**Kick-off: toy quadcopter with propeller guards**

An importer who supplies a chain of toy shops wants a ready-to-fly toy quadcopter with propeller guards. It is for beginners, who fly it in the living room and, on calm days, in the garden. The importer posts spares to owners, so a beginner must be able to change a propeller, a guard or the landing gear with a small screwdriver, without opening the body. Plan on 60,000 a year.

What they ask for:

- The complete craft fits a carton space of 350 x 350 x 90 mm.
- Flying mass is at most 130 g without the camera.
- The charger in the set serves one 3.7 V lithium cell. Its lead gets whatever plug we choose. One charge gives 0.11 h of brisk flight.
- The craft carries their optional 20 g camera. This has four hooks on a 22 x 16 mm pattern, each needing a slot of 5 x 2.4 mm, and a three-pole plug of 1.25 mm pitch that draws 0.25 A. It needs 18 mm of room between its mounting face and the floor.
- It obeys their 2.4 GHz handset out to 50 m in the open.
- Beginners land upside down. Lying on its back on a flat floor, the craft keeps its rotors at least 5 mm clear.
- If a rotor is blocked, all motors stop within 1 s.
- It survives a fall of 1 m onto a wooden floor.
- The battery is changed by hand, with no push above 10 N.
- The pilot can tell front from rear at dusk.
- The drive runs equally well after dry winters and humid summers.

We are a plastics moulder with a hand-assembly line. Our moulds open straight, without side cores, and we cannot reliably fill large walls thinner than 0.9 mm.

---

**What one cell has to lift**

I start with mass, because everything else hangs on it. A nominal 100 g is what I aim for, but with large walls at 0.9 mm my list of pieces, with the camera's bridge and the lamps, adds up to nearly 115 g. So I size the lift on 115 g, and on 135 g with the camera: 0.135 x 9.81 = 1.32 N.

The flight time settles the propellers. A 500 mAh cell at 3.7 V holds 1.85 Wh. At 115 g each rotor carries 0.28 N. With a 133 mm propeller the ideal hovering power is 0.82 W per rotor, and I estimate 10 W from the cell for the whole craft. Ideal power rises as the diameter falls, so propellers of half that size, driven directly, would need about 20 W just to hover. 1.85 / 20 gives 5.6 minutes, and the brief wants 6.6 of brisk flight. I take 133 mm.

The rotors stand on a 163 mm square, which leaves 30 mm between neighbouring discs. Diagonal pairs turn the same way, so the torques cancel.

A 7 x 20 mm coreless motor cannot turn such a propeller directly. Hovering takes an estimated 3 mN m at 4,600 rpm, and the motor gives 0.74 mN m per ampere, so it would draw 4 A where it stands 0.95 A for good. One spur stage of 9 to 56 teeth, 6.22 to 1, brings that down. At 0.95 A the rotor gets 0.95 x 0.74 x 6.22 = 4.4 mN m, about 3.5 after losses. With the camera, hovering needs 3 x 135 / 115 = 3.5. That takes all of it, so climbs and gusts overload the motors for a short time. At full throttle I expect 4.5 mN m at 5,800 rpm and 1.8 N of lift, 1.36 times the loaded weight. The motor then turns at 36,000 rpm.

**Two axes in one moulding**

The pod at the end of an arm is only 18.5 mm deep outside, so a 20 mm can with its shaft has to stick out somewhere. Below, it would hang out of the pod toward the ground. Above, there is already space, because the propeller must stand clear of the body. So the motor stands beside the rotor shaft under a hood, pinion toward the belly, and the gears lie in the pod behind a slotted cap.

With module 0.3 the centre distance matters. If the motor sat in one shell and the bearing in the other, it would depend on how the shells close. I put both in one nylon holder, which the shells clamp and one screw ties down. Nylon grows in damp air, by about 0.07 mm here as an estimate, so the centres are moulded at 9.72 mm where the gears want 9.75. They then run between 9.72 and 9.79. The wheel has long tips, which keep the teeth in contact even at 0.2 mm too wide.

The rotor shaft is 1.5 mm stainless steel in a greased brass sleeve 13 mm long. Lift pulls the shaft toward the propeller and presses the acetal wheel's hub on the sleeve's end. That ring is 2.4 mm², so hovering loads it with 0.28 / 2.4 = 0.12 MPa. A shoulder in the holder takes the force on. The propeller slips over an acetal hexagon on the shaft and is held by one screw, which makes it an easy spare.

**A bow in front of the blades**

A full ring round each rotor would protect it best. In 2.8 mm round polypropylene it adds 340 mm of length to an outer arc, which is 1.9 g per guard and 7.5 g in all. The motors have no torque left for that. So each guard is an arc of 99 degrees on the outward side, its inner face 6.8 mm beyond the blade tips, on three spokes with a brace. The bow lies above the propeller and its tips bend up further, so an overturned craft rests on them. Unloaded, the hubs then stand 9.2 mm off the floor. But with the camera each guard carries 0.33 N, and three spokes of about 2.5 mm (I = 1.9 mm⁴ each) sag by roughly 0.33 x 60³ / (3 x 1,300 x 3 x 1.9) = 3.2 mm. About 6 mm is left if all three share the load evenly. But the tips load the outer two more, and those alone would sag 4.8 mm and leave 4.4. Tips bent up 3 mm less would leave 3 at best, and the brief wants 5.

Guards and skids are polypropylene, because it bends in a fall where a stiffer plastic might crack. A guard slides into a seat in the pod. Two toes hook into the upper shell and take the prying, and one screw holds it. The skids put the floor 21.4 mm below the battery door.

**Body, battery and leads**

Separate arms would put a joint in every lead's way and add pieces to screw on. Two X-shaped ABS shells, parted at mid height, make body, arms and pods at once. At 60,000 a year moulding suits all the plastic pieces. Straight opening shapes them: bosses and pockets are drafted by 0.6 degrees, and the holder's side windows run out through its end so that they draw. The shaft is cut from wire, reduced to 1.4 mm at one end and knurled at both, and the sleeve is turned from bar.

The cell, 42 x 25 x 8.5 mm, lies in a tub in the belly. A screwed door would need a tool, so this one hinges on two sprung pins and latches with a hook on a flap. A 2 mm foam pad in the door, squeezed by a third, holds the cell down. Slots in the door itself would leave the camera's hooks only 1.35 mm to the cell, and a hook that pierces the pouch can start a fire. So the door is closed, and an ABS bridge glued on its outside takes the hooks in four slots. Its face stands 3 mm out from the door, which gives the hooks 3 - 0.95 = 2.05 mm, and the door's hard 0.95 mm plate parts them from the cell. The camera's lead enters through a notch to a socket on the board.

At full throttle the four motors draw 4 x 1.4 = 5.6 A. The cell is good for 10 A and its plug for 9 A. A blocked motor would draw 3.7 / 0.66 = 5.6 A alone, so the board measures each motor's current, holds it to 1.8 A, and stops all four after 0.5 s at that limit. The 36 mm square board also carries the radio, with a 30 mm wire aerial inside the plastic body. Motor and lamp leads run in pairs along each arm, pinched in slotted ribs, and end in keyed plugs so that a motor can be changed. Red lenses mark the front and green ones the rear. They face down, and beginners fly low, where the shells may hide them. So each front strip has one more LED on its back, which shines into a red polycarbonate rod, the top lens. The rod's end stands 1.6 mm out of the upper shell.

Motors, cell, switch, connectors and screws are bought. Light strips and lenses go into the lower shell from outside. From inside follow the caps and the four finished drives, then switch, battery socket and board. The leads are plugged in and the upper shell, with both top lenses already glued in, closes over them with 22 screws. Guards, skids, propellers, cell and door follow from outside.

**Against the brief**

- Carton: met, 315 x 315 x 84 mm with guards and skids.
- Mass: nearly 115 g by estimate against 130; to be weighed.
- Camera load: 1.8 N of lift against 1.32, but no reserve in steady motor torque. Grams must come off or stronger motors go in; their heat is then to be tested.
- Camera fit: slots and plug match, and the supply carries 0.3 A in all on a 0.5 A fuse. Unloaded, 21.4 - 3 = 18.4 mm of room beats 18, but only just; to be tested with the skids loaded. If they sag over 0.4 mm they must be taller, for which the carton has 6 mm. The hooks have 2.05 mm behind their slots; the brief doesn't give their length, so that must be checked on the camera.
- Charger: one 3.7 V cell, as asked, and its lead gets a BT2.0 socket. The importer must tell us its current, which has to suit 500 mAh.
- Flight time: not shown. 1.85 Wh / 16 W = 0.116 h against 0.11, which uses nearly the whole charge, and the 16 W is an estimate; to be tested. If it falls short, the cell and its tub must grow.
- Range of 50 m: to be tested with the importer's handset, whose radio protocol we still have to ask for.
- On its back: open, 9.2 mm less 3.2 to 4.8 of sag leaves 6 to 4.4 against 5 once the weight bends the spokes. The sag is a rough sum, so it has to be worked out for the deeper spokes named below, and this is to be tested.
- Blocked rotor: 0.5 s intended against 1 s; to be tested.
- Fall of 1 m: to be tested.
- Battery by hand: I estimate 3 to 5 N on the flap, but have no figure for pushing in the plug; both to be tested.
- Front and rear: coloured lenses show from below, and the two red top lenses mark the front from above; to be tested at dusk.
- Damp and dry: the gears allow for it on paper; to be tested.
- Spares: met. A propeller or guard has one screw and a skid two, all outside the body.
- Moulds: straight opening is met, with 0.9 mm in the shells except under the narrow panel lines. The propeller blades are only about 0.8 mm thick and the holder's sleeve thins to 0.65, so their filling is to be tested.

Three weak spots are my own trade-offs. The spokes are slender, and I expect about 1 N on the bow to bend one into the blade; the current limit then has to stop the motors. That is too late for a finger or an eye, so here the guards miss their purpose. The spokes need a deeper section. How hard a push they must bear and how deep that makes them has to be worked out with push tests, and the grams must be saved elsewhere, since the loaded hover already takes all the steady torque. A worn motor means taking off the propellers, skids and door and undoing the guards' screws before the body opens. And 40 screws per craft is a lot of hand work.

The model that follows doesn't have the deeper spokes yet. They hold up its release, because a guard that gives way can hurt someone.

design.py (build123d, millimetres) builds the pieces and their assembly, and ends with product, the parts list, where each made piece names the folder of its shop programs. Its other words: bodies: what moves as one, the first standing still; joins: how the copies of a body hold; joints: a tree, each at 0 in the pose drawn; after: joints that move first; holds_by: the pair that keeps a setting, or hand, or load; couples: gears, screws, belts and cables; cables: drawn only; order: each copy with the way it comes from, and how far; show: about six seconds of the product at work; limbs: a latch, tab or flap that bends as part of its piece; yearly: how many are made in a year; spec: the ratings, loads, sizes and flows of such a product; drives: what moves each axis; tools: tool points with their payload; balances: it walks, flies, swims or balances. Part 1 of 2:

FILE: design.py
"""Toy quadcopter with propeller guards, lying on its back: tail toward +x, belly toward +z.

Heights count from the seam of the shells toward the belly. On an arm, x runs outward and y across.
"""
import math
from functools import cache

from build123d import *


# ---- Layout
ROTOR_PITCH = 163
ARM = ROTOR_PITCH / math.sqrt(2)  # centre to rotor shaft
ARMS = {"rear left": 45, "front left": 135, "front right": 225, "rear right": 315}
FRONT_ARMS = (ARMS["front left"], ARMS["front right"])
BLADE_ANGLES = {"rear left": -96, "front left": -83, "front right": 83, "rear right": -21}  # from the arm
WALL = 0.9
FITTING_WALL = 0.95  # door and caps
DRAFT = 0.6
SLOPE = math.tan(math.radians(DRAFT))
ABOVE = 24  # a height clear of either shell

# ---- Skin: ribs over half an arm, from the waist to the tip of the pod
WAIST = 37
SKIN_DRAFT = 2.5
SKIN_RIBS = [  # x on the ridge; x, y on the seam; height and fullness of the belly; depth and fullness of the back
    (0, WAIST / math.sqrt(2), WAIST / math.sqrt(2), 18.2, 2.8, 18, 2.3),  # depth of the canopy
    (0.4, 27.6, 24.8, 18.2, 2.8, 18, 2.3),
    (2, 29.2, 23.5, 18.2, 2.8, 18, 2.3),
    (7, 31.8, 21.8, 18.2, 2.8, 17.9, 2.3),
    (16, 35.4, 19.9, 18.1, 2.8, 17.2, 2.3),
    (24, 38.6, 18.7, 17.9, 2.7, 16.1, 2.3),
    (32, 42, 17.7, 17.5, 2.6, 14.9, 2.4),
    (39, 45.8, 16.8, 16.8, 2.6, 13.8, 2.4),
    (46, 50, 16, 15.7, 2.5, 12.8, 2.5),
    (53, 55, 15.1, 14.2, 2.5, 11.9, 2.5),
    (61, 61.4, 14, 12.6, 2.5, 11, 2.5),
    (70, 70, 12.6, 11.2, 2.5, 10.1, 2.5),
    (80, 80, 11.2, 10.1, 2.6, 9.2, 2.5),
    (90, 90, 9.9, 9.1, 2.7, 8.5, 2.5),
    (96, 96, 9.7, 8.8, 2.8, 8.2, 2.6),
    (101, 101, 10.6, 8.9, 2.9, 8.2, 2.7),
    (106, 106, 12.5, 9.4, 3, 8.2, 2.8),
    (110, 111, 13.9, 9.9, 3, 8.2, 2.8),
    (113, 115.5, 14.3, 10.2, 3, 8.2, 2.8),
    (115, 120, 13.9, 10.3, 3, 8.2, 2.8),
    (116.5, 124.5, 12, 10.3, 3, 8.2, 2.8),
    (117.4, 128.3, 8.9, 10.3, 3, 8.2, 2.8),
    (117.9, 130.8, 4.7, 10.3, 3, 8.2, 2.8),
    (118.1, 131.6, 0, 10.3, 3, 8.2, 2.8),
]
BELLY, BACK = 1, -1
ROOM_FULLER = {BELLY: 0.16, BACK: 0.05}  # the inside is a little squarer, which keeps the wall even
PANEL_LINE_X, PANEL_LINE_W, PANEL_LINE_DEPTH = 82, 0.6, 0.2  # across the back of each arm
WALL_RIBS = [rib[1:3] for rib in SKIN_RIBS if rib[1] in (42, 55, 90)]
RIB, RIB_REACH, FINGER_DEPTH, FINGER_GAP = 0.9, 2.2, 1.2, 0.3

# ---- Leads, and the forks that pinch them in pairs along each arm
MOTOR_WIRE, LAMP_WIRE, CELL_WIRE, PINCH = 0.8, 0.6, 1.3, 0.1
FORK_Y, FORK_DEPTH, INNER_FORK, OUTER_FORK = 4.2, 2.4, (55, 10.6), (70, 5.6)  # each fork's x and the floor of its slot
CHANNEL_H, CHANNEL_END = 1.2, -10  # on the back of the motor's sleeve

# ---- Screws, thread-forming 1.4
SCREW_D, SCREW_HEAD_D, SCREW_HEAD_H = 1.4, 2.7, 1.16
SCREW_L, GUARD_SCREW_L = 5, 8
PILOT, CLEAR, WELL, BOSS = 1.1, 1.6, 2.9, 2.9  # pilot holes and bosses
TIP_ROOM = 0.6  # pilot hole beyond a screw's tip
SEAT, WEB, SPIGOT, SPIGOT_PLAY = 5, 1.2, 0.8, 0.25  # head's seat, plastic under it, boss in its socket
DEEP_SEAT = 2  # where the back is deepest, so that a core pin reaches the foot of the boss
NECK_SCREW, LENS_SCREW, DECK_SCREW = (100.2, 6.4), (78.8, 8.3), (30.5, 11.6)
TAIL_SCREW = 88
GUARD_SCREW_R, GUARD_SCREW_ANGLE, GUARD_SCREW_SEAT = 13.9, -20, WEB

# ---- Lens, light strip, vents
LENS_X, LENS_L, LENS_W, LENS_H, LENS_CROWN_R, LENS_EDGE_R, LENS_WALL = 80.5, 34, 11.5, 4.4, 10, 2, 1.05
LENS_FLOOR, LENS_TILT, LENS_PLAY = 7.7, 5, 0.15
LEG_X, LEG_W, LEG_L, BARB, BARB_L = 4.5, 3, 6.8, 0.7, 1.6  # snap legs
CATCH_PLAY = 0.2  # behind a barb
STRIP_X, STRIP_L, STRIP_W, STRIP_T = 1.5, 26, 4.8, 0.8
STRIP_LEDS, STRIP_PEGS, STRIP_PADS, PEG_HOLE = (-5.5, 8.5), (-2.5, 11), (-11, 1.2), 1.2
TOP_LENS_X, TOP_LENS_D, TOP_LENS_TIP, TOP_LENS_SEAT, TOP_LENS_END = 70.7, 3, 4, -8.6, -11.6  # from the LED between the pads of a front strip, on its back, out through the upper shell
TOP_LENS_FLANGE_D, TOP_LENS_FLANGE_T, TOP_LENS_PAD_D, TOP_LENS_PLAY = 5, 1, 5.6, 0.3
LEAD_WINDOW, TROUGH_WINDOW = (66.5, 72.8, -3.8, 2.4), (73.8, 82, 2.4, 4.6)
VENTS = [((61.8, 6), (57.8, 10.4)), ((64.6, 7.2), (61.8, 10.3)), ((67.6, 7.9), (65.7, 10)), ((70.8, 8.2), (69.8, 9.3))]
VENT_W = 1.4
GILLS, GILL_W, GILL_SILL, GILL_SLANT = [(48.8, 14.4), (51.8, 13.9), (54.8, 13.4)], 1.4, -2.5, 25

# ---- Grille cap
CAP_R, CAP_TIP_X, CAP_TIP_R, CAP_TOP, CAP_PLAY = 11.5, -10.8, 4.8, 12.6, 0.1
CAP_SLOTS, CAP_BAR = [(2.5, 5.1), (7.3, 9.5)], 1.6
CAP_SKIRT, TAB_BOTTOM, TAB_TOP, TAB_W, TAB_OUT = 7.2, 4, 4.9, 3, 0.9
TAB_ANGLES = (-90, 0, 90)

# ---- Drive
MODULE, PINION_TEETH, WHEEL_TEETH, SHIFT, PRESSURE_ANGLE = 0.3, 9, 56, 0.35, 20
BACKLASH = 0.1  # all off the wheel, which leaves the pinion's tips a land of 0.09
PINION_DEPTHS, WHEEL_DEPTHS = (1, 1.6), (1.25, 1.4)  # addendum and dedendum in modules: the contact ratio stays over 1 with the centres 0.2 too wide
UNDERCUT, TOOTH_CHAMFER = 3, 0.4  # degrees at the pinion's root, which clear the wheel's long tips; the ends that slide into mesh
DAMP_ALLOWANCE = 0.03  # the nylon holder is moulded so much short: damp air opens its centres by 0.07
CENTRES = MODULE * (PINION_TEETH + WHEEL_TEETH) / 2 - DAMP_ALLOWANCE
MOTOR_D, MOTOR_L, MOTOR_SHAFT, MOTOR_E, MOTOR_NOSE, MOTOR_FACE = 7, 20, 1, 5, 2.5, 5.5  # coreless 7 x 20
MOTOR_REAR = MOTOR_FACE - MOTOR_L
PINION_L, PRESS, LEAD_IN = 4, 0.05, 0.3
PINION_BORE = MOTOR_SHAFT - 0.04  # the motor's smooth shaft takes hubs 0.03 to 0.05 under its size
MOTOR_GRIP, MOTOR_STOP_GAP, SLEEVE_GRIP = 0.1, 0.3, 0.1  # crush ribs on the can, ribs behind it, crush ribs on the bearing sleeve
WHEEL_Z, WHEEL_FACE, WHEEL_WEB, WHEEL_RIM_R, WHEEL_HUB_D = 7.6, 1.8, 0.8, 7, 3.3
WHEEL_HOLES, WHEEL_HOLE_D, WHEEL_HOLE_R = 5, 3.9, 4.5
SHAFT_D, SHAFT_TOP, SHAFT_L, SHAFT_CHAMFER, KNURL_L = 1.5, 10, 31, 0.2, 4
SHAFT_END_D, SHAFT_END_L = 1.4, 6.2  # the adapter's end: its knurl passes the sleeve with 0.09 to spare
END_FLOAT, BORE_ROOM = 0.2, 0.6  # the adapter is pressed on against a feeler blade; its bore runs on past the shaft
SLEEVE_D, SLEEVE_L, SLEEVE_TOP, SLEEVE_PLAY, SLEEVE_CHAMFER, SLEEVE_PROUD = 2.4, 13, 1.8, 0.05, 0.15, 0.3
HUB_LEAD_IN = 0.1  # leaves a thrust face of 2.4 mm2, greased like the bore: 0.05 MPa m/s hovering, 0.12 at full throttle
TUBE_D, TUBE_END = 3.6, -15.4
RING_W, RING_T, RING_GAP, GUSSET_DEPTH = 1.2, 1, 0.1, 5
HOLDER_WALL, LIP_HOLE, WINDOW_W, GRIP_RIB, GRIP_L = 0.65, 4.2, 3.2, 0.5, 2.8
WINDOW_END = MOTOR_REAR + GRIP_L
TAIL_W, TAIL_END, TAIL_RIB, TAIL_SLOT = 5.2, 85.5, 1.5, (94.6, 8.4, 2.6)  # the slot's middle, length and width
ADAPTER_L, ADAPTER_HEX, COLLAR_D, COLLAR_L, HEX_PLAY = 12, 3.6, 5.4, 1.2, 0.06
ADAPTER_TOP = TUBE_END - END_FLOAT / 2
ADAPTER_END = ADAPTER_TOP - ADAPTER_L

# ---- Motor hood
HOOD_BACK, HOOD_MOUTH, HOOD_W, HOOD_TOP, HOOD_ROOT = -16.9, -9.2, 11.4, -18, -5
HOOD_SLOT_X, HOOD_SLOT_W, HOOD_SLOT_END, KEYHOLE_R = -12.6, 1.6, -13.5, 3.1

# ---- Propeller
PROP_R, HUB_D, HUB_END, BLADE_Z, BLADE_CAMBER_R, BLADE_EDGE, BLADE_TIP_R = 66.5, 5.9, -32.6, -30.8, 45, 0.6, 3
BLADE_PLAN = [(0, 6.8), (PROP_R, 5.3), (PROP_R, -5.3), (10.5, -13), (3.5, -6.8), (0, -6.8)]
BLADE_ROWS = [  # radius; leading and trailing side of the section; pitch on the blade's axis; thickness
    (0, 12, -12, 0, 1.2), (5, 9.5, -14, 10, 1.1), (11, 8, -14.5, 15, 0.95), (20, 7.5, -12.8, 15.5, 0.85), (30, 7.2, -11.4, 14.7, 0.8),
    (40, 7, -10.1, 13.7, 0.8), (50, 6.7, -8.8, 12.7, 0.8), (59, 6.4, -7.6, 11.7, 0.8), (68, 6.1, -6.4, 10.7, 0.8)]

# ---- Guard
GUARD_R, GUARD_D, GUARD_Z, GUARD_SPAN, GUARD_BEND, GUARD_DROP = 74.7, 2.8, -35.6, 49.5, 39, 5.6
SPOKE_ANGLES, SPOKE_ROOT_D, SPOKE_END_D = (-37, 0, 37), 2.8, 2
BRACE_R, BRACE_Z, BRACE_D = 47.5, -8.4, 2.1
SPOKE_PATH = [(13, -6.6), (25, -7), (36, -7.6), (BRACE_R, BRACE_Z), (55, -9.7), (62.3, -12.7), (67.6, -17.6), (71.7, -25.5), (GUARD_R - GUARD_D / 2, GUARD_Z)]
YOKE_IN, YOKE_OUT, YOKE_TOP, YOKE_BOTTOM, YOKE_SPAN, YOKE_BOSS, YOKE_PLAY = 12, 14.5, -4.2, -8.2, 48, -2.6, 0.1
TOE_Y, TOE_W, TOE_T, TOE_IN = 6.8, 2.8, 1.2, 10.3  # two toes hook into the pod and keep the bow from prying at the screw
SEAM = GUARD_DROP + 0.6 - GUARD_Z  # the craft lies on the rounded tips of its guards

# ---- Skid
FOOT_X, FOOT_Z, FOOT_T, FOOT_W, FOOT_SCREW, FOOT_PEG = 48.5, 13.8, 2, 4.8, 41.5, 2
SKID_W, SKID_T, SKID_Z, SKID_SPLAY, SKID_HEADING, SKID_KNEE_R, SKID_TURN_R = 5, 2.8, 40.6, 10, 78, 5.5, 4.5
SKID_WAVE = [(25, 48.1), (18.5, 46.7), (12.5, 45.2), (6, 45.7), (0, 46.2)]
POCKET_W, FOOT_PILOT_END = 6, FOOT_Z + FOOT_T - SCREW_L - TIP_ROOM

# ---- Battery bay and door
BAY_HALF, BAY_TOP, BAY_FLOOR = 14.2, 18.6, 9.8
CELL_L, CELL_W, CELL_T, CELL_PLAY = 42, 25, 8.5, 0.5  # pouch cell
TUB_TOP, TUB_WALL, TUB_MOUTH = 15.2, 1, 6.2  # flat walls round the cell, open behind for its lead
TUB_END, TUB_SIDE = CELL_L / 2 + CELL_PLAY, CELL_W / 2 + CELL_PLAY
BAY_WINDOWS, BAY_WINDOW_HALF = [(-19.5, -7), (-4.5, 6), (8.5, 19)], 11.4
PAD_L, PAD_W, PAD_T, PAD_CORNER = 24, 10, 2, 2  # foam on the door: squeezed by a third, it holds the cell on the floor
GATE_POST, GATE_POST_D = (-TUB_END - 1.5, 0), 2.6  # where the melt enters, under the door
HINGE_X, HINGE_Z, HINGE_PIN, HINGE_GRIP, HINGE_PLAY, PIN_CHAMFER = -25.1, 13.4, 2.6, 0.8, 0.2, 0.15
EAR_R, EAR_SLIT, CHEEK_T, RAMP_H = 2.2, 1.2, 1.05, 3  # ramps in the bay's rim spring the ears in
DOOR_TOP, DOOR_LIP, DOOR_REAR, DOOR_GAP, DOOR_EDGE_R, DOOR_SWING = 20.6, 15.4, 34.6, 0.2, 2, 90
BAY_FRONT = HINGE_X - (DOOR_TOP - HINGE_Z) - DOOR_GAP
FLAP_T, FLAP_RETURN, HOOK_W, HOOK_L, HOOK_BARB, HOOK_TRAVEL, LATCH_BEND = 1.3, 1.5, 6, 2.9, 0.9, 1.4, 5.5
DOOR_SLOT = (31.6, DOOR_REAR - FLAP_T, 6.5)
HOOK_LEAD = 0.6  # the ramp starts so far inside the flap: swinging down, the tip stands 0.4 further out than when shut
FLAP_FOOT = DOOR_REAR + (DOOR_TOP - SEAT) * SLOPE
CAMERA_EYES, CAMERA_EYE = [(-14, 8), (8, 8)], (5, 2.4)  # take the four hooks of the optional camera
MOUNT_ENDS, MOUNT_HALF, MOUNT_TOP = (-18, 12), 12, DOOR_TOP + 3  # the bridge with these eyes, on the closed door
MOUNT_WINDOW = (-9.5, 3.5, -9.5, 9.5)  # saves weight between the eyes
CAMERA_NOTCH = (24.5, 27, 14.4)  # lets its lead in under the door's lip

# ---- Electrics
BOARD_W, BOARD_T, BOARD_Z, BOARD_CORNER, BOARD_POST = 36, 0.8, 4, 3, 14.5
BOARD_SCREWS = [(BOARD_POST, BOARD_POST), (-BOARD_POST, -BOARD_POST)]
BOARD_PEGS = [(BOARD_POST, -BOARD_POST), (-BOARD_POST, BOARD_POST)]
MOTOR_SOCKET_AT, LAMP_SOCKET_AT = (7.5, 14.4), (15.2, 7.5)
BATTERY_PADS, SWITCH_PADS, AERIAL_PAD = [(11.3, -2), (11.3, -5)], [(12.2, 1.2), (10.3, 1.2)], (-16, 0)
MOTOR_PLUG = (2, 5.9, 4.5, 6)  # JST PH: pitch, length, width and height of the socket
LAMP_PLUG = (1.25, 4.2, 3.2, 4.2)  # Molex PicoBlade
BATTERY_PLUG = (2, 6.4, 4.2, 9)  # BT2.0, the room that it is given
CAMERA_PLUG = (1.25, 5.5, 3.5, 5.5)  # Molex PicoBlade, three poles, lying on the belly side of the board
SOCKET_WALL, SOCKET_FLOOR, PLUG_GRIP, BATTERY_GRIP = 0.5, 1.2, 1.8, 4.5
BATTERY_SOCKET_AT, SOCKET_PLAY, SOCKET_LIP, CAMERA_SOCKET_AT = (26.6, -3.7), 0.1, 0.35, (13.4, 2.75)
SWITCH_L, SWITCH_W, SWITCH_H, SWITCH_LEVER, SWITCH_TRAVEL, SWITCH_X, SWITCH_PLAY = 8.5, 3.7, 3.5, 3, 2, 32.5, 0.1
LEVER_L, LEVER_W, SWITCH_PIN_PITCH, SWITCH_PIN_L = 2, 1.5, 2.5, 3.2

ROTOR = Location((ARM, 0, 0))
LENS_SEAT = Location((LENS_X, 0, LENS_FLOOR), (0, LENS_TILT, 0))
ON_FLOOR = (Align.CENTER, Align.CENTER, Align.MIN)


# ---------------------------------------------------------------- features that recur

def polar(r, angle, x=0):
    return (x + r * math.cos(math.radians(angle)), r * math.sin(math.radians(angle)))


def both_sides(*points):
    return [(x, side * y) for x, y in points for side in (1, -1)]


def on_arms(features, angles=ARMS.values()):
    return [feature.rotate(Axis.Z, angle) for angle in angles for feature in features]


def paired(*features):
    return [*features, *(feature.mirror(Plane.XZ) for feature in features)]


def drafted(outline, root, tip):
    """The outline at the height root, narrowing by the draft toward tip."""
    with BuildPart() as prism:
        extrude(outline, amount=abs(tip - root), taper=DRAFT)
    return (prism.part if tip > root else prism.part.mirror(Plane.XY)).moved(Location((0, 0, root)))


def post(at, d, tip, root, to=None):
    """A drafted boss or recess, d across at its tip; drawn out to a slot if to is given."""
    d += 2 * abs(tip - root) * SLOPE
    with BuildSketch() as outline:
        if to:
            SlotCenterPoint((Vector(at) + Vector(to)) / 2, to, d)
        else:
            with Locations(at):
                Circle(d / 2)
    return drafted(outline.sketch, root, tip)


def block(x0, x1, y0, y1, tip, root):
    """A drafted rib or pocket with these sides at its tip."""
    flare = 2 * abs(tip - root) * SLOPE
    with BuildSketch() as outline:
        with Locations(((x0 + x1) / 2, (y0 + y1) / 2)):
            Rectangle(abs(x1 - x0) + flare, abs(y1 - y0) + flare)
    return drafted(outline.sketch, root, tip)


def brick(x0, x1, y0, y1, z0, z1):
    return Solid.make_box(abs(x1 - x0), abs(y1 - y0), abs(z1 - z0), Plane((min(x0, x1), min(y0, y1), min(z0, z1))))


def pin(at, d, z0, z1):
    return Solid.make_cylinder(d / 2, abs(z1 - z0), Plane((*at, min(z0, z1))))


def lead_in(at, d, mouth, inward, size=LEAD_IN):
    """The chamfer at the mouth of a hole."""
    return Solid.make_cone(d / 2 + size, d / 2 - 0.1, size + 0.1, Plane((*at, mouth), z_dir=(0, 0, inward)))


def teardrop(r, tip_x, tip_r):
    """A circle about the origin, drawn out to a second one at tip_x."""
    angle = math.degrees(math.acos((r - tip_r) / tip_x))
    with BuildSketch() as outline:
        with BuildLine():
            ThreePointArc(polar(r, -angle), (r, 0), polar(r, angle))
            Line(polar(r, angle), polar(tip_r, angle, tip_x))
            ThreePointArc(polar(tip_r, angle, tip_x), (tip_x - tip_r, 0), polar(tip_r, -angle, tip_x))
            Line(polar(tip_r, -angle, tip_x), polar(r, -angle))
        make_face()
    return outline.sketch


def cap_outline(grow=0):
    return teardrop(CAP_R + grow, CAP_TIP_X, CAP_TIP_R + grow)


def sector(r0, r1, z0, z1, span):
    """Part of a ring about the z axis, span degrees to each side of +x."""
    with BuildPart() as ring:
        with BuildSketch(Plane.XZ):
            with Locations(((r0 + r1) / 2, (z0 + z1) / 2)):
                Rectangle(r1 - r0, abs(z1 - z0))
        revolve(axis=Axis.Z, revolution_arc=2 * span)
    return ring.part.rotate(Axis.Z, -span)


# ---------------------------------------------------------------- shells

def skin_rib(k, side, wall):
    """A quarter superellipse from the ridge to the seam."""
    column = 3 if side == BELLY else 5
    before, row, after = SKIN_RIBS[max(k - 1, 0)], SKIN_RIBS[k], SKIN_RIBS[min(k + 1, len(SKIN_RIBS) - 1)]
    fall = (after[column] - before[column]) / (after[0] - before[0])
    along = Vector(1, -1) if k == 0 else Vector(0, -1) if row is after else Vector(after[1:3]) - Vector(before[1:3])
    ridge, up = Vector(row[0], 0), Vector(0, 0, side)
    out = Vector(row[1:3]) + along.normalized().cross(Vector(0, 0, 1)) * wall - ridge
    high, full = row[column] - wall * math.hypot(1, fall), row[column + 1] * (1 + ROOM_FULLER[side] * wall / row[column])
    lean, step = math.tan(math.radians(SKIN_DRAFT)) * high / out.length, math.pi / 16
    points = []
    for j in range(9):
        u, v = math.sin(j * step), math.sin((8 - j) * step)
        u, v = (w / (u ** full + v ** full) ** (1 / full) for w in (u, v))
        points.append(ridge + out * (u * (1 - lean * v)) + up * (high * v + fall * out.X * u * (1 - u) ** 2))
    ends = [(out * (1 - lean) + up * (fall * out.X)) * step, (out * lean - up * high) * step]
    return Wire([Edge.make_spline(points, ends, parameters=list(range(9)), scale=False)])


@cache
def skin(side, wall=0):
    """The X-shaped body on one side of the seam; with a wall, the room inside it."""
    flank = Shell.make_loft([skin_rib(k, side, wall) for k in range(len(SKIN_RIBS))]).face()
    faces = on_arms(paired(flank))
    seam = Wire([edge for face in faces for edge in face.edges() if abs((edge @ 0.5).Z) < 1e-6])
    return Solid(Shell([*faces, Face(seam)])).fix()


GUARD_SCREW = polar(GUARD_SCREW_R, GUARD_SCREW_ANGLE, ARM)
ARM_SCREWS = [*((at, SEAT) for at in both_sides(NECK_SCREW, LENS_SCREW)), ((FOOT_X, 0), DEEP_SEAT)]  # place and seat
DECK_SCREWS = [(at, DEEP_SEAT) for at in both_sides(DECK_SCREW)]
LENS_RUN = (LENS_L - LENS_W) / 2


def lens_trough(grow):
    with BuildPart() as trough:
        add(post((LENS_X - LENS_RUN, 0), LENS_W + 2 * (LENS_PLAY + grow), SEAT - 1, ABOVE, to=(LENS_X + LENS_RUN, 0)))
        split(bisect_by=Plane(LENS_SEAT).offset(-grow))
    return trough.part


def belly_recesses(grow=0):
    """Lens troughs, foot pockets, screw wells and battery bay; grown by the wall, their backs."""
    arm = [lens_trough(grow), post((FOOT_SCREW, 0), POCKET_W + 2 * grow, FOOT_Z - grow, ABOVE, to=(FOOT_X, 0))]
    wells = lambda screws: [post(at, WELL + 2 * grow, seat - grow, ABOVE) for at, seat in screws if grow < WALL]
    half, tub = BAY_HALF + grow, TUB_END + TUB_WALL - grow
    with BuildPart() as bay:  # from the front: well of the hinge, tub of the cell, pit of the plug
        add(block(BAY_FRONT - grow, 2 * WAIST, -half, half, SEAT - grow, ABOVE))
        add([block(-2 * WAIST, 0, -WAIST, WAIST, BAY_FLOOR - grow, 0), block(-tub, tub, -WAIST, WAIST, TUB_TOP - grow, 0)], mode=Mode.SUBTRACT)
        add(block(-TUB_END - grow, TUB_END + grow, -TUB_SIDE - grow, TUB_SIDE + grow, BAY_FLOOR - grow, ABOVE))
        add(block(0, tub + 2, -TUB_MOUTH - grow, TUB_MOUTH + grow, BAY_FLOOR - grow, ABOVE))
    return [*on_arms(arm + wells([*ARM_SCREWS, (GUARD_SCREW, GUARD_SCREW_SEAT)])), bay.part, *wells(DECK_SCREWS)]


def switch_notch():
    half = (LEVER_L + SWITCH_TRAVEL + 1) / 2
    return brick(WAIST - 2 * WALL, WAIST + 2, -half, half, -(LEVER_W + 1) / 2, (LEVER_W + 1) / 2)


def hinge_notches():
    """Eyes for the door's pins, and the window that its nose swings through."""
    half, through = (HINGE_PIN + HINGE_PLAY) / 2, BAY_HALF + 2.4
    eyes = paired(brick(HINGE_X - half, HINGE_X + half, BAY_HALF, through, SEAT, HINGE_Z + half))
    return [*eyes, brick(BAY_FRONT + 0.6, HINGE_X - half, -through, through, SEAT, BAY_FLOOR + 0.4)]


def pin_ramps():
    """Grooves in the bay's rim that take the door's pins and press them in."""
    half = (HINGE_PIN + HINGE_PLAY) / 2
    mouth = BAY_HALF + HINGE_GRIP + DOOR_GAP
    with BuildPart() as ramp:
        with BuildSketch(Plane.YZ.offset(HINGE_X)):
            Polygon((BAY_HALF, BAY_TOP - RAMP_H), (mouth, BAY_TOP), (BAY_HALF, BAY_TOP), align=None)
        extrude(amount=half, both=True)
    return paired(ramp.part)


def camera_notch():
    x0, x1, sill = CAMERA_NOTCH
    return block(x0, x1, BAY_HALF - 1, BAY_HALF + 2.6, sill, ABOVE)


def socket_seat(grow, top, root):
    """Round the battery socket, which stands upright in the deck."""
    (x, y), (_, length, width, _) = BATTERY_SOCKET_AT, BATTERY_PLUG
    return block(x - width / 2 - grow, x + width / 2 + grow, y - length / 2 - grow, y + length / 2 + grow, top, root)


def fork(x, floor, y, wire):
    """A slotted rib that pinches a pair of leads."""
    half = wire - PINCH / 2
    rib = block(x - RIB / 2, x + RIB / 2, y - half - RIB, y + half + RIB, floor - FORK_DEPTH, ABOVE)
    return rib - block(x - RIB, x + RIB, y - half, y + half, floor, 0)


def screw_holes(screws):
    """Clearance for each screw, and the socket for its boss."""
    return [pin(at, d, -1, top) for at, seat in screws for d, top in ((CLEAR, seat), (BOSS + SPIGOT_PLAY, seat - WEB))]


@cache
def make_lower_shell():
    tube = WELL + 2 * WALL
    leg, catch = LENS_X + LEG_X - 0.3, LENS_W / 2 + LENS_PLAY
    switch_side = SWITCH_L / 2 + SWITCH_PLAY
    ramp_pad = (HINGE_X - HINGE_PIN, HINGE_X + HINGE_PIN, BAY_HALF + WALL / 2, BAY_HALF + 2)
    socket_top = BATTERY_PLUG[3] + SOCKET_PLAY
    with BuildPart() as room:
        add(skin(BELLY, WALL))
        add(belly_recesses(WALL), mode=Mode.SUBTRACT)
        # screw tubes; those beside the wall are joined to it
        inside = [post((x, y), tube, seat - WEB - SPIGOT, ABOVE, to=(x, 1.4 * y) if y else None) for (x, y), seat in ARM_SCREWS]
        inside.append(post(GUARD_SCREW, tube, 0, ABOVE, to=polar(GUARD_SCREW_R + 2, GUARD_SCREW_ANGLE, ARM)))
        inside += [post((FOOT_SCREW, 0), BOSS, FOOT_PILOT_END - WALL, FOOT_Z), post((TAIL_SCREW, 0), BOSS, RING_T, LENS_FLOOR)]
        inside += [fork(*INNER_FORK, FORK_Y, MOTOR_WIRE), fork(*OUTER_FORK, FORK_Y, MOTOR_WIRE), fork(*INNER_FORK, -FORK_Y, LAMP_WIRE)]
        # wall ribs, stops for the cap's tabs, catches for the lens
        for x, y in WALL_RIBS:
            inside += paired(block(x - RIB / 2, x + RIB / 2, y - RIB_REACH, y + 1, 0, ABOVE))
        inside += [ROTOR * block(CAP_R - 1, CAP_R + 6, -WALL, WALL, TAB_TOP, CAP_TOP).rotate(Axis.Z, a) for a in TAB_ANGLES]
        lug = block(leg - LEG_W / 2, leg + LEG_W / 2, catch + 0.12, catch + 0.12 + WALL, 0, LENS_FLOOR)
        inside += paired(lug.split(Plane(LENS_SEAT).offset(-LEG_L)))
        add(on_arms(inside), mode=Mode.SUBTRACT)
        add([post(at, BOSS, BOARD_Z, ABOVE) for at in BOARD_SCREWS + BOARD_PEGS], mode=Mode.SUBTRACT)
        add([post(at, tube, seat - WEB - SPIGOT, SEAT) for at, seat in DECK_SCREWS], mode=Mode.SUBTRACT)
        add(paired(block(*ramp_pad, HINGE_Z, ABOVE)), mode=Mode.SUBTRACT)
    with BuildPart() as shell:
        add(skin(BELLY))
        rim = WALL + (BAY_TOP - SEAT) * SLOPE
        add(block(BAY_FRONT - rim, DOOR_REAR, -BAY_HALF - rim, BAY_HALF + rim, BAY_TOP, SEAT))
        add(paired(block(*ramp_pad, BAY_TOP, TUB_TOP)))
        add(room.part, mode=Mode.SUBTRACT)
        add(belly_recesses(), mode=Mode.SUBTRACT)
        # fingers that locate the upper shell, and pegs for the light strips and the board
        added = [finger for x, y in WALL_RIBS for finger in paired(brick(x - RIB / 2, x + RIB / 2, y - RIB_REACH, y - WALL - FINGER_GAP, -FINGER_DEPTH, 0))]
        added += [LENS_SEAT * pin((STRIP_X + x, 0), PEG_HOLE - 0.2, -WALL / 2, STRIP_T) for x in STRIP_PEGS]
        add(on_arms(added) + [pin(at, CLEAR - 0.2, BOARD_Z - BOARD_T - 0.4, BOARD_Z) for at in BOARD_PEGS])
        # collar of the battery socket, gate post, and rests for the door's ears
        add([socket_seat(SOCKET_PLAY + WALL, socket_top + WALL, SEAT), post(GATE_POST, GATE_POST_D, BAY_TOP, BAY_FLOOR)])
        bay = [block(HINGE_X - 0.5, -TUB_END - TUB_WALL / 2, TUB_SIDE - 0.2, BAY_HALF + 0.3, HINGE_Z - EAR_R - 0.05, BAY_FLOOR)]
        # cradle of the switch
        bay.append(block(SWITCH_X - SWITCH_PLAY - WALL, SWITCH_X + SWITCH_H - 0.2, switch_side + 0.05, switch_side + WALL, -1, SEAT - WALL))
        bay.append(block(SWITCH_X - SWITCH_PLAY - WALL, SWITCH_X - SWITCH_PLAY, switch_side - 1.1, switch_side + 0.4, -1, SEAT - WALL))
        bay.append(block(SWITCH_X - 0.5, SWITCH_X + SWITCH_H - 0.5, switch_side - 0.9, switch_side + 0.4, SWITCH_W / 2, SEAT - WALL))
        bay.append(block(SWITCH_X + RIB, SWITCH_X + 2 * RIB, switch_side + WALL / 2, switch_side + 3.2, 0, SEAT - WALL))
        add(paired(*bay))
        # openings of each arm
        with BuildPart(mode=Mode.PRIVATE) as pod:
            extrude(cap_outline(CAP_PLAY).moved(ROTOR * Pos(0, 0, TAB_TOP - 1)), amount=CAP_TOP)
        holes = [pod.part, brick(*LEAD_WINDOW, SEAT, ABOVE)]
        holes += paired(brick(*TROUGH_WINDOW, SEAT, ABOVE), *(post(a, VENT_W, SEAT, ABOVE, to=b) for a, b in VENTS))
        holes += paired(brick(leg - LEG_W / 2 - 0.3, leg + LEG_W / 2 + 0.7, catch - 2, catch, SEAT, LENS_FLOOR + 0.5))
        holes += [pin(GUARD_SCREW, CLEAR, -1, SEAT), *screw_holes(ARM_SCREWS)]
        holes += [pin((FOOT_SCREW, 0), PILOT, FOOT_PILOT_END, FOOT_Z), pin((TAIL_SCREW, 0), PILOT, 0, SCREW_L + TIP_ROOM)]
        holes = on_arms(holes)
        # openings of the bay
        holes += [brick(x0, x1, -BAY_WINDOW_HALF, BAY_WINDOW_HALF, SEAT - 1, BAY_FLOOR + 1) for x0, x1 in BAY_WINDOWS]
        holes.append(brick(TUB_END - 3, TUB_END + TUB_WALL + 0.6, 0.2 - TUB_MOUTH, TUB_MOUTH - 0.2, SEAT - 1, BAY_FLOOR + 1))
        holes.append(brick(FLAP_FOOT - FLAP_T - HOOK_TRAVEL, FLAP_FOOT + DOOR_GAP, -HOOK_W / 2 - DOOR_GAP, HOOK_W / 2 + DOOR_GAP, SEAT - 1, SEAT + 1))
        holes += [pin(at, PILOT, 0, BOARD_Z - BOARD_T + SCREW_L + TIP_ROOM) for at in BOARD_SCREWS]
        add([*holes, *screw_holes(DECK_SCREWS), *hinge_notches(), *pin_ramps(), switch_notch(), camera_notch()], mode=Mode.SUBTRACT)
        # the socket's pocket; two lips over its ends take the pull of the plug
        mouth = BATTERY_PLUG[1] / 2 - SOCKET_LIP
        add(socket_seat(SOCKET_PLAY, socket_top, SEAT - WALL - 0.1), mode=Mode.SUBTRACT)
        add(socket_seat(SOCKET_PLAY, socket_top + 1, socket_top) & brick(0, WAIST, BATTERY_SOCKET_AT[1] - mouth, BATTERY_SOCKET_AT[1] + mouth, 0, ABOVE), mode=Mode.SUBTRACT)
    return shell.part


def hood(inset=0):
    """The half cowl over a motor, open toward the rotor; with an inset, the room in it."""
    r = HOOD_W / 2 - inset
    with BuildPart() as cowl:
        add(post((HOOD_BACK + HOOD_W / 2, 0), 2 * r, HOOD_TOP + inset, HOOD_ROOT, to=(0, 0)))
        fillet(cowl.faces().sort_by(Axis.Z)[0].edges(), 1.2 - inset)
        split(bisect_by=Plane((HOOD_MOUTH + inset / 10, 0, HOOD_TOP), z_dir=(-1, 0, 4 * SLOPE)))
    return cowl.part.moved(ROTOR)


def hood_slots():
    y = MOTOR_D / 2
    return [ROTOR * slot for slot in paired(block(HOOD_SLOT_X - HOOD_SLOT_W / 2, HOOD_SLOT_X + HOOD_SLOT_W / 2, y, HOOD_W / 2 + 0.3, HOOD_SLOT_END, HOOD_ROOT + 1))]


def guard_seat(grow=0):
    """The rabbet round the pod's end that takes the guard's yoke, with a notch for its boss."""
    rabbet = sector(YOKE_IN - YOKE_PLAY - grow, YOKE_OUT + 4, YOKE_TOP + grow, HOOD_TOP, YOKE_SPAN + 0.5 + 4 * grow)
    notch = post(GUARD_SCREW, BOSS + 2 * (YOKE_PLAY + grow), YOKE_BOSS + grow, HOOD_TOP, to=(GUARD_SCREW[0] + 5, GUARD_SCREW[1]))
    return [ROTOR * rabbet, notch]


def toes(inner, outer, play, top):
    """The guard's two toes between these radii; with play, their windows."""
    half = TOE_W / 2 + 2 * play
    return paired(sector(inner, outer, YOKE_TOP - TOE_T - play / 2, top, 60) & brick(0, YOKE_OUT, TOE_Y - half, TOE_Y + half, HOOD_TOP, 0))


def toe_windows():
    return [ROTOR * window for window in toes(TOE_IN - 0.5, YOKE_IN + 0.1, YOKE_PLAY, YOKE_TOP + 2)]


def gills():
    slot = block(-GILL_W / 2, GILL_W / 2, 0, 4, GILL_SILL, HOOD_TOP).rotate(Axis.Z, GILL_SLANT)
    return paired(*(Pos(*at) * slot for at in GILLS))


def panel_lines(width, depth):
    """What lies outside this depth under the back, in a band across each arm."""
    band = brick(PANEL_LINE_X - width / 2, PANEL_LINE_X + width / 2, -WAIST / 2, WAIST / 2, -ABOVE, 0)
    return on_arms([band.rotate(Axis.Z, 45).cut(skin(BACK, depth)).rotate(Axis.Z, -45)])


def boss(at, seat):
    """A tube that stands on the inside of the back and rises into its socket in the lower shell."""
    top = seat - WEB
    flare, mouth = (top + ABOVE) * SLOPE, PILOT / 2 + (SCREW_L - WEB) * SLOPE  # the bore has the pilot's size at the screw's tip
    with BuildPart() as tube:
        with BuildSketch(Plane.XZ):
            Polygon((mouth - flare, -ABOVE), (BOSS / 2 + flare, -ABOVE), (BOSS / 2, top - LEAD_IN), (BOSS / 2 - LEAD_IN, top), (mouth, top), align=None)
        revolve(axis=Axis.Z)
    return tube.part.moved(Pos(*at))


@cache
def make_upper_shell():
    with BuildPart() as room:
        add(skin(BACK, WALL))
        add(on_arms([hood(WALL)]))
        inside = guard_seat(WALL)
        inside.append(post(GUARD_SCREW, BOSS + 0.5, 0, YOKE_TOP, to=polar(GUARD_SCREW_R + 2, GUARD_SCREW_ANGLE, ARM)))
        inside += paired(*(block(x - RIB / 2, x + RIB / 2, y + PILOT, 1.6 * y, 0, -ABOVE / 2) for x, y in (NECK_SCREW, LENS_SCREW)))  # tie the bosses to the wall
        inside += paired(block(ARM - RIB / 2, ARM + RIB / 2, CAP_R - RING_W - 0.3, CAP_R + 4, 0, -ABOVE / 2))  # clamp the holder
        stop = ARM + HOOD_MOUTH - 0.6  # ribs behind the motor's can
        inside += paired(block(stop - RIB, stop, MOTOR_D / 2 - 1.2, HOOD_W / 2, MOTOR_REAR - MOTOR_STOP_GAP, HOOD_TOP))
        switch_ribs = paired(block(SWITCH_X + 0.8, WAIST + 1, SWITCH_L / 2 - 1.5, SWITCH_L / 2 - 1.5 + RIB, -SWITCH_W / 2, -ABOVE))
        # an angle rib under the battery socket takes the push of the plug
        x, y = BATTERY_SOCKET_AT[0] + BATTERY_PLUG[2] / 2, BATTERY_SOCKET_AT[1] - BATTERY_PLUG[1] / 2
        socket_stop = [block(x - 3, x, y, y + RIB, 0, -ABOVE), block(x - RIB, x, y, y + 3, 0, -ABOVE)]
        # flat seats for the top lenses
        lens_seats = on_arms([post((TOP_LENS_X, 0), TOP_LENS_PAD_D, TOP_LENS_SEAT, -ABOVE)], FRONT_ARMS)
        add(on_arms(inside) + switch_ribs + socket_stop + lens_seats, mode=Mode.SUBTRACT)
    with BuildPart() as bosses:
        add(on_arms([boss(*screw) for screw in ARM_SCREWS]) + [boss(*screw) for screw in DECK_SCREWS])
        add(skin(BACK, WALL / 2).fuse(brick(-ARM, ARM, -ARM, ARM, 0, SEAT)), mode=Mode.INTERSECT)
    with BuildPart() as shell:
        add(skin(BACK))
        add(on_arms([hood()]))
        add(room.part, mode=Mode.SUBTRACT)
        add(bosses.part)
        with BuildPart(mode=Mode.PRIVATE) as keyhole:
            extrude(teardrop(KEYHOLE_R, -CENTRES, HOOD_W / 2 - WALL - 0.1).moved(ROTOR * Pos(0, 0, HOOD_ROOT)), amount=HOOD_ROOT + 1)
        holes = [keyhole.part, *guard_seat(), *toe_windows(), *hood_slots(), *gills(), pin(GUARD_SCREW, CLEAR, YOKE_TOP, 1)]
        lens_holes = on_arms([pin((TOP_LENS_X, 0), TOP_LENS_D + TOP_LENS_PLAY, -ABOVE, 0)], FRONT_ARMS)
        add([*on_arms(holes), *lens_holes, switch_notch(), *panel_lines(PANEL_LINE_W, PANEL_LINE_DEPTH)], mode=Mode.SUBTRACT)
    return shell.part


def door_body(inset=0, cheek=0, flap=0):
    """Round nose, plate and rear flap; with the walls of plate, cheeks and flap, the room under them."""
    nose, top = DOOR_TOP - HINGE_Z - inset, DOOR_TOP - inset
    half = BAY_HALF - DOOR_GAP - cheek - (ABOVE - DOOR_LIP) * SLOPE
    with BuildPart() as body:
        with BuildSketch(Plane.XZ) as profile:
            with BuildLine():
                RadiusArc((HINGE_X - nose, HINGE_Z), (HINGE_X, top), nose)
                Polyline((HINGE_X, top), (DOOR_REAR - flap + inset * SLOPE, top), (FLAP_FOOT - flap, SEAT), (HINGE_X - nose, SEAT), (HINGE_X - nose, HINGE_Z))
            make_face()
            fillet(profile.vertices().group_by(Axis.Y)[-1].sort_by(Axis.X)[-1], DOOR_EDGE_R - inset)
        extrude(amount=WAIST, both=True)
        add(block(-2 * WAIST, 2 * WAIST, -half, half, ABOVE, 0), mode=Mode.INTERSECT)
        flanks = body.faces().sort_by(Axis.Y)
        fillet([edge for flank in (flanks[0], flanks[-1]) for edge in flank.edges() if edge.center().Z > SEAT + 1], 0.75 * DOOR_EDGE_R - inset)
    return body.part


def door_ear():
    """Side of the door under its lip, round the pin."""
    flare = (DOOR_LIP - HINGE_Z) * SLOPE
    with BuildSketch() as ear:
        with BuildLine():
            Polyline((HINGE_X + EAR_R, HINGE_Z), (HINGE_X + EAR_R + flare, DOOR_LIP), (HINGE_X - EAR_R - flare, DOOR_LIP), (HINGE_X - EAR_R, HINGE_Z))
            ThreePointArc((HINGE_X - EAR_R, HINGE_Z), (HINGE_X, HINGE_Z - EAR_R), (HINGE_X + EAR_R, HINGE_Z))
        make_face()
    return ear.sketch


def ear_slits():
    """They free each ear from the nose, so that it can spring in."""
    front = HINGE_X - EAR_R - (BAY_TOP - HINGE_Z) * SLOPE
    return paired(block(front - EAR_SLIT, front, TUB_SIDE - 1, BAY_HALF + 1, BAY_TOP, DOOR_LIP))


@cache
def make_battery_door():
    half = BAY_HALF - DOOR_GAP
    catch = SEAT - WALL - CATCH_PLAY
    with BuildPart() as door:
        add(door_body())
        add(door_body(FITTING_WALL, CHEEK_T, FLAP_T), mode=Mode.SUBTRACT)
        # the sides are cut back to lips and ears
        with BuildSketch(Plane.XZ):
            Polygon((BAY_FRONT - 1, 0), (FLAP_FOOT - FLAP_RETURN + DOOR_LIP * SLOPE, 0), (FLAP_FOOT - FLAP_RETURN, DOOR_LIP), (BAY_FRONT - 1, DOOR_LIP), align=None)
            add(door_ear(), mode=Mode.SUBTRACT)
        extrude(amount=WAIST, both=True, mode=Mode.SUBTRACT)
        add([*ear_slits(), brick(*DOOR_SLOT[:2], -DOOR_SLOT[2], DOOR_SLOT[2], DOOR_TOP - DOOR_EDGE_R + 0.3, ABOVE)], mode=Mode.SUBTRACT)
        # pins that snap into the walls of the bay
        with BuildPart(mode=Mode.PRIVATE) as stub:
            with BuildSketch(Plane.XZ.offset(half - WALL / 2)):
                with Locations((HINGE_X, HINGE_Z)):
                    Circle(HINGE_PIN / 2)
            extrude(amount=WALL / 2 + DOOR_GAP + HINGE_GRIP)
            chamfer(stub.edges().sort_by(Axis.Y)[0], PIN_CHAMFER)
        add(paired(stub.part))
        # latch hook
        with BuildSketch(Plane.XZ):
            Polygon((FLAP_FOOT - FLAP_T, SEAT), (FLAP_FOOT - FLAP_T + 0.03, SEAT - HOOK_L), (FLAP_FOOT - HOOK_LEAD, SEAT - HOOK_L), (FLAP_FOOT + HOOK_BARB, catch - 0.2),
                    (FLAP_FOOT + HOOK_BARB, catch), (FLAP_FOOT, catch), (FLAP_FOOT, SEAT), align=None)
        extrude(amount=HOOK_W / 2, both=True)
    return door.part


@cache
def make_camera_mount():
    """A bridge on two rails: the camera's hooks end between it and the closed door."""
    (x0, x1), inner = MOUNT_ENDS, MOUNT_HALF - FITTING_WALL
    with BuildPart() as mount:
        add(block(x0, x1, -MOUNT_HALF, MOUNT_HALF, MOUNT_TOP, DOOR_TOP))
        add([block(x0 - 1, x1 + 1, -inner, inner, MOUNT_TOP - FITTING_WALL, DOOR_TOP - 1), brick(*MOUNT_WINDOW, DOOR_TOP, ABOVE)], mode=Mode.SUBTRACT)
        with BuildSketch(Plane.XY.offset(MOUNT_TOP)):
            with Locations(*both_sides(*CAMERA_EYES)):
                RectangleRounded(*CAMERA_EYE, 0.5)
        extrude(amount=-2 * FITTING_WALL, mode=Mode.SUBTRACT)
    return mount.part


@cache
def make_cell_pad():
    with BuildPart() as pad:
        with BuildSketch():
            RectangleRounded(PAD_L, PAD_W, PAD_CORNER)
        extrude(amount=PAD_T)
    return pad.part


# ---------------------------------------------------------------- fittings of the arms

@cache
def make_grille_cap():
    with BuildPart() as cap:
        add(drafted(cap_outline(), TAB_BOTTOM, CAP_TOP))
        fillet(cap.faces().sort_by(Axis.Z)[-1].edges(), 0.5)
        add(drafted(cap_outline(-FITTING_WALL), TAB_BOTTOM, CAP_TOP - FITTING_WALL), mode=Mode.SUBTRACT)
        # the skirt runs on as three legs with tabs
        with BuildSketch(Plane.XY.offset(TAB_BOTTOM)):
            Circle(2 * CAP_R)
            with Locations(*(Rot(0, 0, a) * Pos(CAP_R, 0) for a in TAB_ANGLES)):
                Rectangle(4 * WALL, TAB_W, mode=Mode.SUBTRACT)
        extrude(amount=CAP_SKIRT - TAB_BOTTOM, mode=Mode.SUBTRACT)
        add([brick(CAP_R - WALL / 2, CAP_R + TAB_OUT, -TAB_W / 2, TAB_W / 2, TAB_BOTTOM, TAB_TOP).rotate(Axis.Z, a) for a in TAB_ANGLES])
        with BuildSketch(Plane.XY.offset(CAP_TOP)):
            for inner, outer in reversed(CAP_SLOTS):
                Circle(outer)
                Circle(inner, mode=Mode.SUBTRACT)
            for angle in (0, 90):
                Rectangle(2 * CAP_R, CAP_BAR, rotation=angle, mode=Mode.SUBTRACT)
        extrude(amount=-2 * WALL, mode=Mode.SUBTRACT)
    return cap.part


def lens_dome(inset=0):
    r = LENS_W / 2 - inset
    with BuildPart() as dome:
        with BuildSketch(Plane.YZ.offset(LENS_RUN)) as section:
            with Locations((0, LENS_H - LENS_CROWN_R)):
                Circle(LENS_CROWN_R - inset)
            Polygon((0, 0), (r, 0), (r - 2 * LENS_H * SLOPE, 2 * LENS_H), (0, 2 * LENS_H), align=None, mode=Mode.INTERSECT)
            fillet(section.vertices().sort_by(Axis.X)[-2], LENS_EDGE_R - inset)
        revolve(axis=Axis((LENS_RUN, 0, 0), (0, 0, -1)), revolution_arc=180)
        extrude(dome.faces().filter_by(Axis.X), amount=LENS_RUN, dir=(-1, 0, 0))
        mirror(about=Plane.YZ)
    return dome.part


@cache
def make_lens():
    r, catch = LENS_W / 2, -LEG_L - CATCH_PLAY
    with BuildPart() as lens:
        add(lens_dome())
        add(lens_dome(LENS_WALL), mode=Mode.SUBTRACT)
        with BuildSketch(Plane.YZ.offset(LEG_X)):
            Polygon((r - LENS_WALL, 0), (r - LENS_WALL + (BARB_L - catch) * SLOPE, catch - BARB_L), (r, catch - BARB_L), (r + BARB, catch - 0.3), (r + BARB, catch),
                    (r - catch * SLOPE, catch), (r, 0), align=None)
            mirror(about=Plane.YZ)
        extrude(amount=LEG_W / 2, both=True)
    return lens.part


@cache
def make_top_lens():
    """A rod that leads light out through the back of a front arm, with a flange that is glued to its seat."""
    at, middle = (TOP_LENS_X, 0), TOP_LENS_SEAT + TOP_LENS_FLANGE_T / 2
    with BuildPart() as lens:
        add(post(at, TOP_LENS_D, TOP_LENS_END, middle))
        fillet(lens.faces().sort_by(Axis.Z)[0].edges(), 1)
        add([pin(at, TOP_LENS_FLANGE_D, TOP_LENS_SEAT, TOP_LENS_SEAT + TOP_LENS_FLANGE_T), post(at, TOP_LENS_D, TOP_LENS_TIP, middle)])
    return lens.part


@cache
def make_light_strip():
    with BuildPart() as strip:
        with BuildSketch():
            RectangleRounded(STRIP_L, STRIP_W, 1)
            with Locations(*((x, 0) for x in STRIP_PEGS)):
                Circle(PEG_HOLE / 2, mode=Mode.SUBTRACT)
        extrude(amount=STRIP_T)
    return strip.part


def guard_drop(angle):
    """Height of the outer arc's centre line: its tips bend away from the body."""
    return GUARD_Z - GUARD_DROP * (max(abs(angle) - GUARD_BEND, 0) / (GUARD_SPAN - GUARD_BEND)) ** 2


@cache
def make_guard():
    screw = polar(GUARD_SCREW_R, GUARD_SCREW_ANGLE)
    with BuildPart() as spoke:
        with BuildLine(Plane.XZ):
            path = Spline(*SPOKE_PATH)
        for k in range(13):
            with BuildSketch(Plane(path @ (k / 12), x_dir=Vector(0, 1, 0).cross(path % (k / 12)), z_dir=path % (k / 12))):
                Circle((SPOKE_ROOT_D + (SPOKE_END_D - SPOKE_ROOT_D) * k / 12) / 2)
        loft()
    with BuildPart() as brace:
        with BuildSketch(Plane.XZ):
            with Locations(Location((BRACE_R, BRACE_Z), 90)):
                Circle(BRACE_D / 2)
        revolve(axis=Axis.Z, revolution_arc=SPOKE_ANGLES[-1] - SPOKE_ANGLES[0])
    with BuildPart() as bow:
        with BuildLine() as path:
            arc = CenterArc((0, 0, GUARD_Z), GUARD_R, -GUARD_BEND, 2 * GUARD_BEND)
            for end, side in ((0, -1), (1, 1)):
                TangentArc(arc @ end, (*polar(GUARD_R, side * GUARD_SPAN), guard_drop(GUARD_SPAN)), tangent=side * (arc % end))
        start, heading = path.wire() @ 0, path.wire() % 0
        with BuildSketch(Plane(start, x_dir=heading.cross(Vector(0, 0, 1)).cross(-heading), z_dir=heading)):
            Circle(GUARD_D / 2)
        sweep(path=path.wire())
        fillet([edge for end in bow.faces().filter_by(GeomType.PLANE) for edge in end.edges()], 0.4 * GUARD_D)
    with BuildPart() as guard:
        add(sector(YOKE_IN, YOKE_OUT, YOKE_BOTTOM, YOKE_TOP, YOKE_SPAN))
        add([pin(screw, BOSS, YOKE_BOTTOM, YOKE_TOP), post(screw, BOSS - 0.05, YOKE_BOSS, YOKE_TOP), *toes(TOE_IN, YOKE_IN + 0.5, 0, YOKE_TOP)])
        add([spoke.part.rotate(Axis.Z, angle) for angle in SPOKE_ANGLES])
        add(brace.part.rotate(Axis.Z, SPOKE_ANGLES[0]))
        add(bow.part)
        add(pin(screw, PILOT, GUARD_SCREW_SEAT - GUARD_SCREW_L - TIP_ROOM, YOKE_BOSS), mode=Mode.SUBTRACT)
    return guard.part


FOOT = polar(FOOT_X, 45)
LEG_PLANE = Plane((*FOOT, 0), x_dir=(*polar(1, SKID_HEADING), 0), z_dir=(*polar(1, SKID_HEADING - 90), 0))


def leg_line():
    """Centre line of a skid's leg in its plane: foot, start, middle and end of the knee."""
    knee_z = SKID_Z - SKID_KNEE_R * (1 - math.sin(math.radians(SKID_SPLAY)))
    splay = math.tan(math.radians(SKID_SPLAY))
    centre = Vector((knee_z - FOOT_Z) * splay + SKID_KNEE_R * math.cos(math.radians(SKID_SPLAY)), SKID_Z - SKID_KNEE_R)
    return [Vector(-splay, FOOT_Z - 1), *(centre + Vector(polar(SKID_KNEE_R, a)) for a in (180 - SKID_SPLAY, 130, 90))]


@cache
def make_skid():
    foot, *knee = (LEG_PLANE.from_local_coords(p) for p in leg_line())
    turn = knee[-1] + Vector(polar(SKID_TURN_R, SKID_HEADING + 90))
    corner = [turn + Vector(polar(SKID_TURN_R, a)) for a in (SKID_HEADING - 90, 40, 90)]
    screw, across = polar(FOOT_SCREW, 45), LEG_PLANE.z_dir * (FOOT_W / 2)
    with BuildPart() as skid:
        with BuildLine() as path:
            Line(foot, knee[0])
            ThreePointArc(*knee)
            ThreePointArc(*corner)
            Spline(corner[-1], *((*p, SKID_Z) for p in SKID_WAVE), tangents=[(-1, 0, 0), (-1, 0, 0)])
        with BuildSketch(Plane(foot, x_dir=LEG_PLANE.z_dir, z_dir=knee[0] - foot)):
            Ellipse(SKID_W / 2, SKID_T / 2)
        sweep(path=path.wire())
        split(bisect_by=Plane.XY.offset(FOOT_Z))
        # foot, with a peg that enters the screw well under it
        with BuildSketch(Plane.XY.offset(FOOT_Z)):
            with Locations(screw):
                Circle(FOOT_W / 2 + 0.1)
            Polygon(Vector(screw) + Vector(polar(FOOT_W / 2, -45)), Vector(FOOT) + across * 0.9, Vector(FOOT) - across * 0.9, Vector(screw) + Vector(polar(FOOT_W / 2, 135)), align=None)
            with Locations(screw):
                Circle(CLEAR / 2, mode=Mode.SUBTRACT)
        extrude(amount=FOOT_T)
        add(pin(FOOT, WELL - 0.2, FOOT_Z - FOOT_PEG, FOOT_Z))
        chamfer(skid.faces().sort_by(Axis.Z)[0].edges(), LEAD_IN)
        mirror(about=Plane.YZ)
    return skid.part


# ---------------------------------------------------------------- drive

MOTOR_AT = (-CENTRES, 0)
MOTOR_BORE = MOTOR_D + 0.02


def holder_window():
    return block(-CENTRES - WINDOW_W / 2, -CENTRES + WINDOW_W / 2, -MOTOR_D / 2 - 1.2, MOTOR_D / 2 + 1.2, WINDOW_END, MOTOR_FACE + 2)


def ribbed_bore(at, d, grip, floor, mouth, *rib_sets):
    """A drafted bore with narrow parallel ribs that stand in to the diameter grip; each set of ribs has its angles and its end."""
    with BuildPart() as bore:
        add(post((0, 0), d, floor, mouth))
        for angles, end in rib_sets:
            with BuildSketch(Plane.XY.offset(floor)):
                with Locations(*(Rot(0, 0, a) for a in angles)):
                    Rectangle(d, GRIP_RIB, align=(Align.MIN, Align.CENTER))
                Circle(grip / 2, mode=Mode.SUBTRACT)
            extrude(amount=end - floor, mode=Mode.SUBTRACT)
    return bore.part.moved(Pos(*at))

def motor_bore():
    """Seat of the 7 mm can: four ribs grip its front, and four in line with the windows are left in the springy mouth."""
    return ribbed_bore(MOTOR_AT, MOTOR_BORE, MOTOR_D - MOTOR_GRIP, MOTOR_FACE, MOTOR_REAR,
                       ((45, 135, 225, 315), MOTOR_FACE - GRIP_L), ((72, 108, 252, 288), MOTOR_REAR))


@cache
def make_motor_holder():
    sleeve = MOTOR_BORE + 2 * (HOLDER_WALL + MOTOR_L * SLOPE)
    ring = CAP_R - RING_GAP
    lip, tube_top = MOTOR_FACE + WALL, SLEEVE_TOP - SLEEVE_PROUD
    with BuildPart() as holder:
        # ring and tail
        with BuildSketch():
            add(cap_outline(-RING_GAP))
            add(cap_outline(-RING_GAP - RING_W), mode=Mode.SUBTRACT)
            with Locations((TAIL_END - ARM, 0)):
                Rectangle(ARM - TAIL_END - CENTRES, TAIL_W, align=(Align.MIN, Align.CENTER))
            with Locations((TAIL_SCREW - ARM, 0)):
                Circle(CLEAR / 2, mode=Mode.SUBTRACT)
            with Locations((TAIL_SLOT[0] - ARM, 0)):
                SlotOverall(*TAIL_SLOT[1:], mode=Mode.SUBTRACT)
        extrude(amount=RING_T)
        add(paired(brick(TAIL_END - ARM, CAP_TIP_X - CAP_TIP_R + 1, TAIL_W / 2 - HOLDER_WALL, TAIL_W / 2, -TAIL_RIB, 0)))
        # motor sleeve and shaft tube, widest at the ring, and the web between them
        widest = sleeve + 2 * SLOPE * -MOTOR_REAR
        add([post(MOTOR_AT, sleeve, MOTOR_REAR, 0), post(MOTOR_AT, widest - 2 * SLOPE * lip, lip, 0)])
        add([post((0, 0), TUBE_D, TUBE_END, 0), pin((0, 0), TUBE_D + 2 * SLOPE * -TUBE_END, 0, tube_top)])
        add(block(-CENTRES, 0, -HOLDER_WALL / 2, HOLDER_WALL / 2, MOTOR_REAR, 0))
        # channel that keeps the motor's leads against the sleeve while the hood comes down
        back, slot = -CENTRES - sleeve / 2, MOTOR_WIRE - PINCH / 2 + CHANNEL_END * -SLOPE
        add(paired(block(back - CHANNEL_H, back + 0.3, slot, slot + HOLDER_WALL, CHANNEL_END, 0)))
        # three gusseted spokes, each ending in a pad that holds a leg of the cap
        with BuildPart(mode=Mode.PRIVATE) as spoke:
            with BuildSketch(Plane.XZ):
                Polygon((1, RING_T), (1, -GUSSET_DEPTH), (ring - 3, 0), (ring - 1, 0), (ring - 1, RING_T), align=None)
            extrude(amount=WALL / 2, both=True)
            add(brick(ring - 1.6, ring - 0.1, -WALL, WALL, 0, TAB_BOTTOM))
            add(brick(ring - 1.6, CAP_R - FITTING_WALL - 0.1, -WALL, WALL, TAB_BOTTOM, TAB_TOP))
        add([spoke.part.rotate(Axis.Z, angle) for angle in TAB_ANGLES])
        add([motor_bore(), pin(MOTOR_AT, LIP_HOLE, 0, lip), lead_in(MOTOR_AT, MOTOR_D - MOTOR_GRIP, MOTOR_REAR, 1)], mode=Mode.SUBTRACT)
        add(holder_window(), mode=Mode.SUBTRACT)
        # press seat of the bearing sleeve: tight all round at its floor, on six parallel ribs further up, with a shoulder that takes the lift
        grip, shoulder = SLEEVE_D - SLEEVE_GRIP, SLEEVE_TOP - SLEEVE_L
        seat = ribbed_bore((0, 0), grip, grip, shoulder, SLEEVE_TOP, (range(0, 360, 60), SLEEVE_TOP))
        add([seat, post((0, 0), SHAFT_D + 0.25, shoulder, TUBE_END), lead_in((0, 0), grip, tube_top, -1, SLEEVE_CHAMFER)], mode=Mode.SUBTRACT)
    return holder.part


def gear_radii(teeth, shift, depths):
    """Pitch, tip and root."""
    pitch = MODULE * teeth / 2
    return pitch, pitch + MODULE * (depths[0] + shift), pitch - MODULE * (depths[1] - shift)


def gear_outline(teeth, shift, depths, thinning):
    """Involute spur gear with a tooth on +x."""
    pressure = math.radians(PRESSURE_ANGLE)
    pitch, tip, root = gear_radii(teeth, shift, depths)
    base = pitch * math.cos(pressure)
    thick = MODULE * (math.pi / 2 + 2 * shift * math.tan(pressure)) - thinning
    involute = lambda angle: math.tan(angle) - angle
    half = lambda r: math.degrees(thick / (2 * pitch) + involute(pressure) - involute(math.acos(min(base / r, 1))))
    start, step = base if base > root + 0.1 else root, 360 / teeth
    flank, foot = [start, (start + tip) / 2, tip], half(start) - UNDERCUT * (start > root)
    with BuildSketch() as outline:
        with BuildLine():
            for k in range(teeth):
                a = k * step
                for side in (-1, 1):
                    ThreePointArc(*(polar(r, a + side * half(r)) for r in flank))
                    if start > root:
                        Line(polar(root, a + side * foot), polar(start, a + side * half(start)))
                Line(polar(tip, a - half(tip)), polar(tip, a + half(tip)))
                Line(polar(root, a + foot), polar(root, a + step - foot))
        make_face()
    return outline.sketch
